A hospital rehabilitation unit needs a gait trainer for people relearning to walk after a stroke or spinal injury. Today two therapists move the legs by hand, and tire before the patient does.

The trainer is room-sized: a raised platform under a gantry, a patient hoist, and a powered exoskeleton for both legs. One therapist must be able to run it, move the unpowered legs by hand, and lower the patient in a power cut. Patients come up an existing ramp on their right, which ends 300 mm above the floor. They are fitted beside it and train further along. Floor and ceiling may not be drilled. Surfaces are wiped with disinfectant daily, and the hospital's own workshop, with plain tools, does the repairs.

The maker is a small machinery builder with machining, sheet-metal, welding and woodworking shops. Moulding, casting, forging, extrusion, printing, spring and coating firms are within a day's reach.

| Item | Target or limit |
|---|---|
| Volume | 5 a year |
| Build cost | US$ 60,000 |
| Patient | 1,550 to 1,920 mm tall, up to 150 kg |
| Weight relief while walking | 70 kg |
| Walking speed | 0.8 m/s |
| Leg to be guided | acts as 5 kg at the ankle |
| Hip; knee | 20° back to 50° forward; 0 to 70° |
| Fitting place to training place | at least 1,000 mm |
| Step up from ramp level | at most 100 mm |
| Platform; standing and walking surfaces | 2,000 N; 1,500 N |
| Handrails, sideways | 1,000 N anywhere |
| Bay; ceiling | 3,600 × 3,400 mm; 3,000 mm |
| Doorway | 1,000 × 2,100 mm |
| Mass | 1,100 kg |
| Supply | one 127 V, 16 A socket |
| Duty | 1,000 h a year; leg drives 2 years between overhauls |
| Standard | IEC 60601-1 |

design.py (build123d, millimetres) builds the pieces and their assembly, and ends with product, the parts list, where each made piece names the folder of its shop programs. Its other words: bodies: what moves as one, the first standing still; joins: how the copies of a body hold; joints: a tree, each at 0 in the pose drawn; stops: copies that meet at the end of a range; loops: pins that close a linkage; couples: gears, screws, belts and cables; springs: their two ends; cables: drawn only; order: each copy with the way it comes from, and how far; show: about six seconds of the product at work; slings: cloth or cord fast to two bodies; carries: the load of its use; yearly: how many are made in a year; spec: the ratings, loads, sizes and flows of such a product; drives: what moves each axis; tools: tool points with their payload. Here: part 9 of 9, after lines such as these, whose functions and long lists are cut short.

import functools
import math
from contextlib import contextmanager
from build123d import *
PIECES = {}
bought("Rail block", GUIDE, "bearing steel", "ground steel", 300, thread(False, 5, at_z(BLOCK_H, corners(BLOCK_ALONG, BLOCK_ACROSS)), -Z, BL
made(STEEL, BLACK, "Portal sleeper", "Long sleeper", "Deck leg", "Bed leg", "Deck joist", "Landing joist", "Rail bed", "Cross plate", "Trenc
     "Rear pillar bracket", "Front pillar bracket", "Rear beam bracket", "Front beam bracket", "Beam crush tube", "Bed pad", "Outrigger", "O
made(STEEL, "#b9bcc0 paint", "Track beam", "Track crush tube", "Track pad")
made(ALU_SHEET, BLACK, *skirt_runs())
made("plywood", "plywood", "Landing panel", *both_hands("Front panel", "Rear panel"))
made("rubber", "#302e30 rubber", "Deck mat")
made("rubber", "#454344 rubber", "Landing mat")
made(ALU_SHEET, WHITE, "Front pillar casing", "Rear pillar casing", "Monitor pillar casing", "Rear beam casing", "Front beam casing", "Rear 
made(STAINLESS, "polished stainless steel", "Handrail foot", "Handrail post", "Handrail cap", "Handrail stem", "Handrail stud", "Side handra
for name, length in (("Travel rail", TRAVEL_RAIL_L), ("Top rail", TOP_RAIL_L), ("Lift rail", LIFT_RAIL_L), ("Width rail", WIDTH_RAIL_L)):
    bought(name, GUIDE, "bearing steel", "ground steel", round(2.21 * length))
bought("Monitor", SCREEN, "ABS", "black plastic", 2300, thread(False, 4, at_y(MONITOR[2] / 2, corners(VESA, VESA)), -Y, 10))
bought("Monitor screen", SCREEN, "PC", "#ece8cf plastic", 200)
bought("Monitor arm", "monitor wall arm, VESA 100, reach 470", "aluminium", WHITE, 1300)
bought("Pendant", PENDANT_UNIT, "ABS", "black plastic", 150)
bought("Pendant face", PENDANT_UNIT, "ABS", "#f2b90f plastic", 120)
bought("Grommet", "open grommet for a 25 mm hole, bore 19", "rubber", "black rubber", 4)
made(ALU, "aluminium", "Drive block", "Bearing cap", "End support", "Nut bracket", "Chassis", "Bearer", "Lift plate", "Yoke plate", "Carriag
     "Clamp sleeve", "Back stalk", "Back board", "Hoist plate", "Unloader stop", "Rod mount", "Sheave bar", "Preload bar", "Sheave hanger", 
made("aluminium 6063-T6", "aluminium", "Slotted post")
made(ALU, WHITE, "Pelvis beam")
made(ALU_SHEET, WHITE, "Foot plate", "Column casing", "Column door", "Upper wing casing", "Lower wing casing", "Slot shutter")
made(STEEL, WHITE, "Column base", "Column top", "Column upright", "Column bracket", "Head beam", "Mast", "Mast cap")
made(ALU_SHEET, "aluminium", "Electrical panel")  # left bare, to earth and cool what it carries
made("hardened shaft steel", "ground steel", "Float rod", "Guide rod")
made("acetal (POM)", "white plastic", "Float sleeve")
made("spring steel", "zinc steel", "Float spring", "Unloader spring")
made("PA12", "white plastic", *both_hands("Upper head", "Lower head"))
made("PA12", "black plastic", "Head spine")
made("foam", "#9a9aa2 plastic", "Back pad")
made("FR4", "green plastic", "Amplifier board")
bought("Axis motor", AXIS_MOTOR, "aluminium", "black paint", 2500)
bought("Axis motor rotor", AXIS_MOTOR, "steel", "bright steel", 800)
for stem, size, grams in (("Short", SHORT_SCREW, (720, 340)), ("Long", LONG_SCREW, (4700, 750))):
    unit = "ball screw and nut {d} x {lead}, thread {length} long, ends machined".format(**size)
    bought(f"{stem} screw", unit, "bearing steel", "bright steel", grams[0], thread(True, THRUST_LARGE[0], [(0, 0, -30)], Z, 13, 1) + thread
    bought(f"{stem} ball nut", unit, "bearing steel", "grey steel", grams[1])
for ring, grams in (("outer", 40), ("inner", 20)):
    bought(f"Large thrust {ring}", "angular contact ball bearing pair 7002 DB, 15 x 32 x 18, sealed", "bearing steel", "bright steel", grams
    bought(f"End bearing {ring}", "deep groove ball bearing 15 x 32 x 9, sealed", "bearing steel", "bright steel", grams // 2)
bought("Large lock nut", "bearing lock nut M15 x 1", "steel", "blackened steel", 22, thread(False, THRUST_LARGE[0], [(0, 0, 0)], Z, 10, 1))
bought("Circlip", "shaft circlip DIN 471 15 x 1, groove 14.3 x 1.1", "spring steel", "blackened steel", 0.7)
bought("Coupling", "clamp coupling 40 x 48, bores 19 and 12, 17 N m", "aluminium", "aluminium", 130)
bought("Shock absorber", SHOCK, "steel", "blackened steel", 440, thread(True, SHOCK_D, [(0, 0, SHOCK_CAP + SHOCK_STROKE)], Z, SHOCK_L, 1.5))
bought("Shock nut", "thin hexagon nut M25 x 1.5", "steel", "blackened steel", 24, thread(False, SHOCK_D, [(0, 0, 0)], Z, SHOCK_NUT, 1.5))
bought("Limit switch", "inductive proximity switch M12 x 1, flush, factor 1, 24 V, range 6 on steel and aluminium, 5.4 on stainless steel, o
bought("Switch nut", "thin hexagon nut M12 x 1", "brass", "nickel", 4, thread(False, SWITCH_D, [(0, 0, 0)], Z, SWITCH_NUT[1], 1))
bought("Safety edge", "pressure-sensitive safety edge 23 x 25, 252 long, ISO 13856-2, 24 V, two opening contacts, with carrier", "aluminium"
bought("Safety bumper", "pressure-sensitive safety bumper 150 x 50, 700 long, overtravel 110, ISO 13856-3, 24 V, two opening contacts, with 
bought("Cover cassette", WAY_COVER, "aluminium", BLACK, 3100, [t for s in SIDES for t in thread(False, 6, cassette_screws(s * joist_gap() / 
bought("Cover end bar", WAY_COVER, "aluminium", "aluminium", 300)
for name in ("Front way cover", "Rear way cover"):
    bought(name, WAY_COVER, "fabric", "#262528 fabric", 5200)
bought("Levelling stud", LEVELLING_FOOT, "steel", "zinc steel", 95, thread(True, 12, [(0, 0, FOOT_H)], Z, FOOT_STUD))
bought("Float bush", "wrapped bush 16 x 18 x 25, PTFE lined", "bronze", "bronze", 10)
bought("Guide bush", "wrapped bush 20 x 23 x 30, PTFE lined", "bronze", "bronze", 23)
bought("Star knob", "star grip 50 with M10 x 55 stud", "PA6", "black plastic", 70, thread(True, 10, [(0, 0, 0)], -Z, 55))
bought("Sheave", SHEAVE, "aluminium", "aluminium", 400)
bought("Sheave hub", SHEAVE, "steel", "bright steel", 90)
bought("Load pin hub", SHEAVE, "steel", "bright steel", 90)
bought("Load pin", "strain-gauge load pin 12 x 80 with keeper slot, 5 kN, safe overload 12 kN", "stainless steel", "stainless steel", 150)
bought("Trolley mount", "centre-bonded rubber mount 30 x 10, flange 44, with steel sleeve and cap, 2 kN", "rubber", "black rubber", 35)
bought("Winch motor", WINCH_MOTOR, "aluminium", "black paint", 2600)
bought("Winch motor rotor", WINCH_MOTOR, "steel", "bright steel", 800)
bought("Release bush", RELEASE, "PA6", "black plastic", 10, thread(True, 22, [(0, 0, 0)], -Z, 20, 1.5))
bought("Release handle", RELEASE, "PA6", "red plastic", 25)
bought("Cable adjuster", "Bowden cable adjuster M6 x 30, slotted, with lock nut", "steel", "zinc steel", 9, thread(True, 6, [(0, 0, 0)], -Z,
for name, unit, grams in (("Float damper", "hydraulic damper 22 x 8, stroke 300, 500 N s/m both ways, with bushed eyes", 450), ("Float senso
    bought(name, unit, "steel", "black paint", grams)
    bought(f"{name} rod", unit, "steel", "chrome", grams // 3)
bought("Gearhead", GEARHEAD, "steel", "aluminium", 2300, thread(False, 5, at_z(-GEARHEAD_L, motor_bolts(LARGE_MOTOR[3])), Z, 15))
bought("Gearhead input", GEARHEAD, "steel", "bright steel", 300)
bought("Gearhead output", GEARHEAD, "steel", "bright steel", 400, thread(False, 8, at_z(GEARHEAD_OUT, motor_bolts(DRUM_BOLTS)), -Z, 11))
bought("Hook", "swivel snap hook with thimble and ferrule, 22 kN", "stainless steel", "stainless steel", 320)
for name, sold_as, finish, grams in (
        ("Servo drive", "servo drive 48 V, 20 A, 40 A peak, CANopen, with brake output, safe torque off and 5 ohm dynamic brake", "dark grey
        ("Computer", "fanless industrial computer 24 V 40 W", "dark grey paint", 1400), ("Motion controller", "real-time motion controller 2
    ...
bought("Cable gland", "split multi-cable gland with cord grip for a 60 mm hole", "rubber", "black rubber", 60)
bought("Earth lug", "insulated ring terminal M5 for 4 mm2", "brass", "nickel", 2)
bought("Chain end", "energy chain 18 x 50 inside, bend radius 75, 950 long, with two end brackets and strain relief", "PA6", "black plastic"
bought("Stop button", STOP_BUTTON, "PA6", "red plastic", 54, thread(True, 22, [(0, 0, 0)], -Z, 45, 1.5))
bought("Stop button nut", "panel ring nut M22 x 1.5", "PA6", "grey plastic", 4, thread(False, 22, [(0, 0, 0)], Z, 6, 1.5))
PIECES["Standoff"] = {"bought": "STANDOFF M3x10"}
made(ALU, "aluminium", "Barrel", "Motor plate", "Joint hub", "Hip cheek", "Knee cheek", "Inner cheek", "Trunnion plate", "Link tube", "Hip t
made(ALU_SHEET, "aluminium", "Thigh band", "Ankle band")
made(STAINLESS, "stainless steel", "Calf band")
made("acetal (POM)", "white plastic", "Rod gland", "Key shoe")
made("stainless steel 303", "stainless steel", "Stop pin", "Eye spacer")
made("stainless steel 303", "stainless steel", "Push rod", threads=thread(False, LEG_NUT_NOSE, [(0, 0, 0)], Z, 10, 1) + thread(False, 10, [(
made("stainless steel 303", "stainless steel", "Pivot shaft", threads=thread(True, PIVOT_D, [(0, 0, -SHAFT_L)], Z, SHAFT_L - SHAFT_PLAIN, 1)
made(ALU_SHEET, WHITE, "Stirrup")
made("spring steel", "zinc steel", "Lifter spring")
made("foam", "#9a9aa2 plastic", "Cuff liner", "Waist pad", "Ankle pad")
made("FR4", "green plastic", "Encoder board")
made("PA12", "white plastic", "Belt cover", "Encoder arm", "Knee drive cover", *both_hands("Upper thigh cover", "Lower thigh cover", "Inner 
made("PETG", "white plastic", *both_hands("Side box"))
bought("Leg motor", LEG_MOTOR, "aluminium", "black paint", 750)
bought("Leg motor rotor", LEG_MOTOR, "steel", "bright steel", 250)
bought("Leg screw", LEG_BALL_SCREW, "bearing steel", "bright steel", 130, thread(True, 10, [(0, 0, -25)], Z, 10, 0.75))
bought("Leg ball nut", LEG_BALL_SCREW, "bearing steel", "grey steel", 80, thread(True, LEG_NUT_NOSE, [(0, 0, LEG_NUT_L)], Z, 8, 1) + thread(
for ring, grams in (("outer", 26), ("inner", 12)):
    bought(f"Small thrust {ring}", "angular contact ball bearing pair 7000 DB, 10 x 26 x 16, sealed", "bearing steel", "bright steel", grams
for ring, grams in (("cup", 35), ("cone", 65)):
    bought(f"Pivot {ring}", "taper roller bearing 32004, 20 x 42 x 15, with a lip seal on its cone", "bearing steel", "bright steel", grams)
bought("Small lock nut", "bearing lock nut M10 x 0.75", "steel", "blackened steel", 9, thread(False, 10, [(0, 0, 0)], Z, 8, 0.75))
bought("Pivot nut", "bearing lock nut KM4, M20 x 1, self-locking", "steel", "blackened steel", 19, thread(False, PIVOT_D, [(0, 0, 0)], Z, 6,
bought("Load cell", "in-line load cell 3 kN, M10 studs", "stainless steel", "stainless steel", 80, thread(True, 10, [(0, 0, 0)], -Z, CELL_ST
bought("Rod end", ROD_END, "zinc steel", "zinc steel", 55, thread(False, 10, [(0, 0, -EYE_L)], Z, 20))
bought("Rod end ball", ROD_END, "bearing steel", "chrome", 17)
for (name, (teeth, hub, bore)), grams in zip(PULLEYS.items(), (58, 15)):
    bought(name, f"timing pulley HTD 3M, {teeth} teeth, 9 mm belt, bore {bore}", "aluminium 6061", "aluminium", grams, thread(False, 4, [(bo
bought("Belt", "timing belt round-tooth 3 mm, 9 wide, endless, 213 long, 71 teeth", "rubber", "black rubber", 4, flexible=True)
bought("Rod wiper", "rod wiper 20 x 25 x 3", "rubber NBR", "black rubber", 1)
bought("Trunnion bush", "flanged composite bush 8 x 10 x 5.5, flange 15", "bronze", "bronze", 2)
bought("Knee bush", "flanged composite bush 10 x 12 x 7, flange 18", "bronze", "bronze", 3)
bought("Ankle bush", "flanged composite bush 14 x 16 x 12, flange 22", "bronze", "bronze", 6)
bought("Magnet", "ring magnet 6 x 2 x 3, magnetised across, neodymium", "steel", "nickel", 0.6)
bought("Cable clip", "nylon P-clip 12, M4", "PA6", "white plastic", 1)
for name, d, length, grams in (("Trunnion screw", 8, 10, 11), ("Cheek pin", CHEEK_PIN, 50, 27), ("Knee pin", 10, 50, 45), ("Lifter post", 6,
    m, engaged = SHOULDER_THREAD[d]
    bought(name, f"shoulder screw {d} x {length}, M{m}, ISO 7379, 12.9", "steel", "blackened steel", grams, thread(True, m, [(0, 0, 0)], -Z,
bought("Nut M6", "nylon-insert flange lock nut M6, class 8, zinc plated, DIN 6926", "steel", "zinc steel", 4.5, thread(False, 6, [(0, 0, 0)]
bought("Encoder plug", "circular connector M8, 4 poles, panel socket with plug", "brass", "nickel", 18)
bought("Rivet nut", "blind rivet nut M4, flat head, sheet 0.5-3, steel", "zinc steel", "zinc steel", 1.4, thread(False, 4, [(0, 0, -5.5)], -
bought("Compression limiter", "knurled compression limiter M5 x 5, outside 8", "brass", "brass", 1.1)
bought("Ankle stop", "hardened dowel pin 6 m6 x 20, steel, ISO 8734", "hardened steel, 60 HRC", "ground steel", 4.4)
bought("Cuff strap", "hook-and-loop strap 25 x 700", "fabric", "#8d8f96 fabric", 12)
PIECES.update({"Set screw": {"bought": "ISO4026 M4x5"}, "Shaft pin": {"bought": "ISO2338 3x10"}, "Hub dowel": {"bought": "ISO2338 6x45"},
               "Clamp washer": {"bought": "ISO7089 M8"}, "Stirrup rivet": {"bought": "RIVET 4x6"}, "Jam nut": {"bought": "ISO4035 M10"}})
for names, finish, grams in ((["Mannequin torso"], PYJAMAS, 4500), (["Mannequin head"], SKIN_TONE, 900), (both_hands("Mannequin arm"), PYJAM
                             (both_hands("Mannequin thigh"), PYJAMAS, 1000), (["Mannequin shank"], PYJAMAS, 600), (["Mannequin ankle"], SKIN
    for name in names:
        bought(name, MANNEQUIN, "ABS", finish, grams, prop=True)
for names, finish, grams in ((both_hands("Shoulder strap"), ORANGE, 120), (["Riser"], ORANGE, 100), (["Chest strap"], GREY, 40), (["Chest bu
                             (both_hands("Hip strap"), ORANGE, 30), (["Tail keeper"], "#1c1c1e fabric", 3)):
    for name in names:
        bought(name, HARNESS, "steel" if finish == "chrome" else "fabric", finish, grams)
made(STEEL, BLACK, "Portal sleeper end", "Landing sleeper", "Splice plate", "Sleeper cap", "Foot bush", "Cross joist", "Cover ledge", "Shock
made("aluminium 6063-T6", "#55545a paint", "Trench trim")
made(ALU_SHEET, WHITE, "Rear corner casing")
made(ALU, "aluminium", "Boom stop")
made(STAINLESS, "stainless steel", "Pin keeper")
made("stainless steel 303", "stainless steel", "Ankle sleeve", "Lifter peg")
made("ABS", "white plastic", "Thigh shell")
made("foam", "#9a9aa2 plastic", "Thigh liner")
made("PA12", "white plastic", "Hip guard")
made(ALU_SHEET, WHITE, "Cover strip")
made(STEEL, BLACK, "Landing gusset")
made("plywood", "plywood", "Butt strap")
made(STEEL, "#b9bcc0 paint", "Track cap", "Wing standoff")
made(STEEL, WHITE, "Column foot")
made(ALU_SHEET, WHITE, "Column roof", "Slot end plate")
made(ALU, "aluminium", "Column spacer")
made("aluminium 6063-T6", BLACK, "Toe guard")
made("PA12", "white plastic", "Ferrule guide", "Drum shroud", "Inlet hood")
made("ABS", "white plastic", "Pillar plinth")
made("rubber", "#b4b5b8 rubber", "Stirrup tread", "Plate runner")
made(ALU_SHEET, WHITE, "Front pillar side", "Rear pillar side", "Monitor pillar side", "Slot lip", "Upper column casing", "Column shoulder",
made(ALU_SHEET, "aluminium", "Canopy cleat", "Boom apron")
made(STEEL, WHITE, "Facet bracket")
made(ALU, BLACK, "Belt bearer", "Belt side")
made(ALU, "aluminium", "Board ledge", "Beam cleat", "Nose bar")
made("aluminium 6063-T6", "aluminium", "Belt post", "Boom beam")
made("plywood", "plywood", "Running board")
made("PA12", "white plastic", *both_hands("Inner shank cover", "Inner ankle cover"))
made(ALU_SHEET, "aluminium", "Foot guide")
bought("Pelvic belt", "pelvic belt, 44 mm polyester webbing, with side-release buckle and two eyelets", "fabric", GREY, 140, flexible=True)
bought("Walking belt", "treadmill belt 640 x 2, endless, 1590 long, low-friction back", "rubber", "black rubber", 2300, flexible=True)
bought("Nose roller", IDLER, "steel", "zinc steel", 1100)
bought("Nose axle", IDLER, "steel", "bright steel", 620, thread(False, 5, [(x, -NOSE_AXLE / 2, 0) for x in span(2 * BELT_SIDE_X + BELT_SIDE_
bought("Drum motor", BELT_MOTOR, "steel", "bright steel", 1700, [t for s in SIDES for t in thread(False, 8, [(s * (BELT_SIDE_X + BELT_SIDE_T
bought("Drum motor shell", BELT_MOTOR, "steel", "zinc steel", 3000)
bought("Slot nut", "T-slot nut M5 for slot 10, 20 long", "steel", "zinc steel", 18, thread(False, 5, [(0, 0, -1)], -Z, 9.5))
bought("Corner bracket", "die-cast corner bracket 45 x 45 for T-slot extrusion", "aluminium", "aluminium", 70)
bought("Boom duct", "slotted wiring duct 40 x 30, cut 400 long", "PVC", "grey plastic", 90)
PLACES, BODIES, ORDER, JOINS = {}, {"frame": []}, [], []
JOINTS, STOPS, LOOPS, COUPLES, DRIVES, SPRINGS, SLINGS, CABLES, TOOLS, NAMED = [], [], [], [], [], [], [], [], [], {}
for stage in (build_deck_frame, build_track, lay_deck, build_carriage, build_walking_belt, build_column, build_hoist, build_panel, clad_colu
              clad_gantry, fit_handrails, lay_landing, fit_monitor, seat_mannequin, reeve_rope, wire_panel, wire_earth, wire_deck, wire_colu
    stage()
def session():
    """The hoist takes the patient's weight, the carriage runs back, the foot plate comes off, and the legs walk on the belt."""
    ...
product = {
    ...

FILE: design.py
    "pieces": PIECES,
    "bodies": BODIES,
    "joins": JOINS,
    "joints": JOINTS,
    "stops": STOPS,
    "loops": LOOPS,
    "couples": COUPLES,
    "drives": DRIVES,
    "tools": TOOLS,
    "springs": SPRINGS,
    "slings": SLINGS,
    # 127 V, 15 A at most: inlet box on the monitor's pillar (switch, 16 A breaker, residual-current device, filter, earth stud) - 3 x 2.5 mm2 in the energy chain - isolation transformer, 2000 VA - drive supply.
    # Earth, 4 mm2: inlet box - deck frame; the mains cable's third core - transformer - terminal rail - column frame, casing and door; the motors by their cables.
    # 48 V: drive supply, 1500 W - buffer battery, 120 A and 240 A at peak - contactor, 150 A - terminal rail, 16 mm2 - a fused 4 mm2 lead to each of the nine servo drives; the braking resistor hangs on the rail.
    # Walking takes 49 A with all six motors at their rating and 112 A at their peak: the battery gives what is over the supply's limit, and is charged between the peaks.
    # The supply is the battery's charger: it is set to the pack's float voltage, 51 V, and limits at 29 A; the braking resistor cuts in at 54 V.
    # 24 V, 8.4 A: battery - logic supply - terminal rail - computer, motion controller, safety relay, monitor, display, limit switches, and each drive's logic and brake output.
    # 5 V, 0.2 A: motion controller - the float's position sensor, and amplifier board - five strain bridges and four joint encoders.
    # Drives 1, 4, 5, 8 (20 A, 40 A peak): travel, lift, preload and winch motor; one hybrid cable each carries phases (2.5 mm2), brake and encoder.
    # Drives 2, 3, 6, 7: right hip, right knee, left knee, left hip motor (6 A, 15 A peak); hybrid cables (1 mm2, with the encoder) by way of the leg junction boxes.
    # Drive 9: the walking belt's drum motor (5 A, 12 A peak); a hybrid cable (1 mm2, with the encoder) through the column plate's gland.
    # Leg load cells and joint encoders: a thin cable each to the junction box, then that leg's sensor trunk to the amplifier board and the controller's analogue inputs.
    # Load pin of the front sheave: its cable runs down the mast to the amplifier board's middle channel; over 2.2 kN the winch stops. The drives hear the controller on CAN, in their supply leads.
    # Stop buttons, two channels in series on the safety relay, each on four cores of its own: on the door; on the left hip cover, by the junction box and a trunk of its own; on the pillar, by the energy chain.
    # The pillar's cable goes on to the two travel limit switches; a fourth cable takes both channels through the carriage's rear bumper and its two front safety edges.
    # The relay opens the contactor and the drives' torque-off inputs; the brakes close, and each drive shorts its motor through 5 ohm, so that the legs sink slowly.
    # Pendant: eight cores to the terminal rail, and from there its stop to the safety relay, raise and lower to the motion controller. The hook's limit switch goes to the winch drive's raise-inhibit input.
    # In a power cut the battery runs on and the pendant lowers the patient; then the computer switches the battery off. After a stop or a fault, the red handle on the column's side lifts the winch's brake: 150 kg sink at 70 mm/s.
    # Monitor and status display: video and 24 V from the computer.
    # About 250 W of heat leave by the door's vents and the casing, at 10 K over the room; only the drive supply has a fan, its own.
    # The absolute encoders limit every driven axis; past them stand the limit switches, the stop pins, the shock absorbers, the lift's washer and the unloader stops.
    # Joint limits of the controller: each ankle stays within 440 behind its hip, 415 if the shank leans over 60 degrees (the stirrup clears the column, toes down too); lift and float together stay under 100 (105 of room below the head).
    # The inlet hood, which stands before the column, is a keep-out zone in these limits: the left stirrup stays 10 off it at either ankle stop.
    # The patient is fitted standing on the foot plate, belted to the back pad, and the carriage runs from the landing to the training place. The plate is drawn off, and the patient walks on the belt under it,
    # which runs at the speed of the stance foot and bears what the unloader leaves. The fairlead stays 92 over the tallest patient and the bar behind it 60, less the shoes' soles; the hook rises 110 further than the lift, and the controller stops both with 10 left over the head.
    "cables": CABLES,
    "order": ORDER,
    "show": session(),
    "carries": [{"on": ["Hook-1"], "newtons": 1500}, {"on": ["Foot plate-1"], "newtons": 1500}, {"on": ["Running board-1"], "newtons": 1500}, {"on": ["Deck mat-1"], "newtons": 2000}, {"on": ["Side handrail-1"], "newtons": 1000, "way": [1, 0, 0]},
                {"on": ["Landing handrail-1"], "newtons": 1000, "way": [0, 1, 0]}],
    "spec": {"grams": 860000},  # an estimate: 740 kg for the trainer, 120 for landing, travel track and mannequin
}
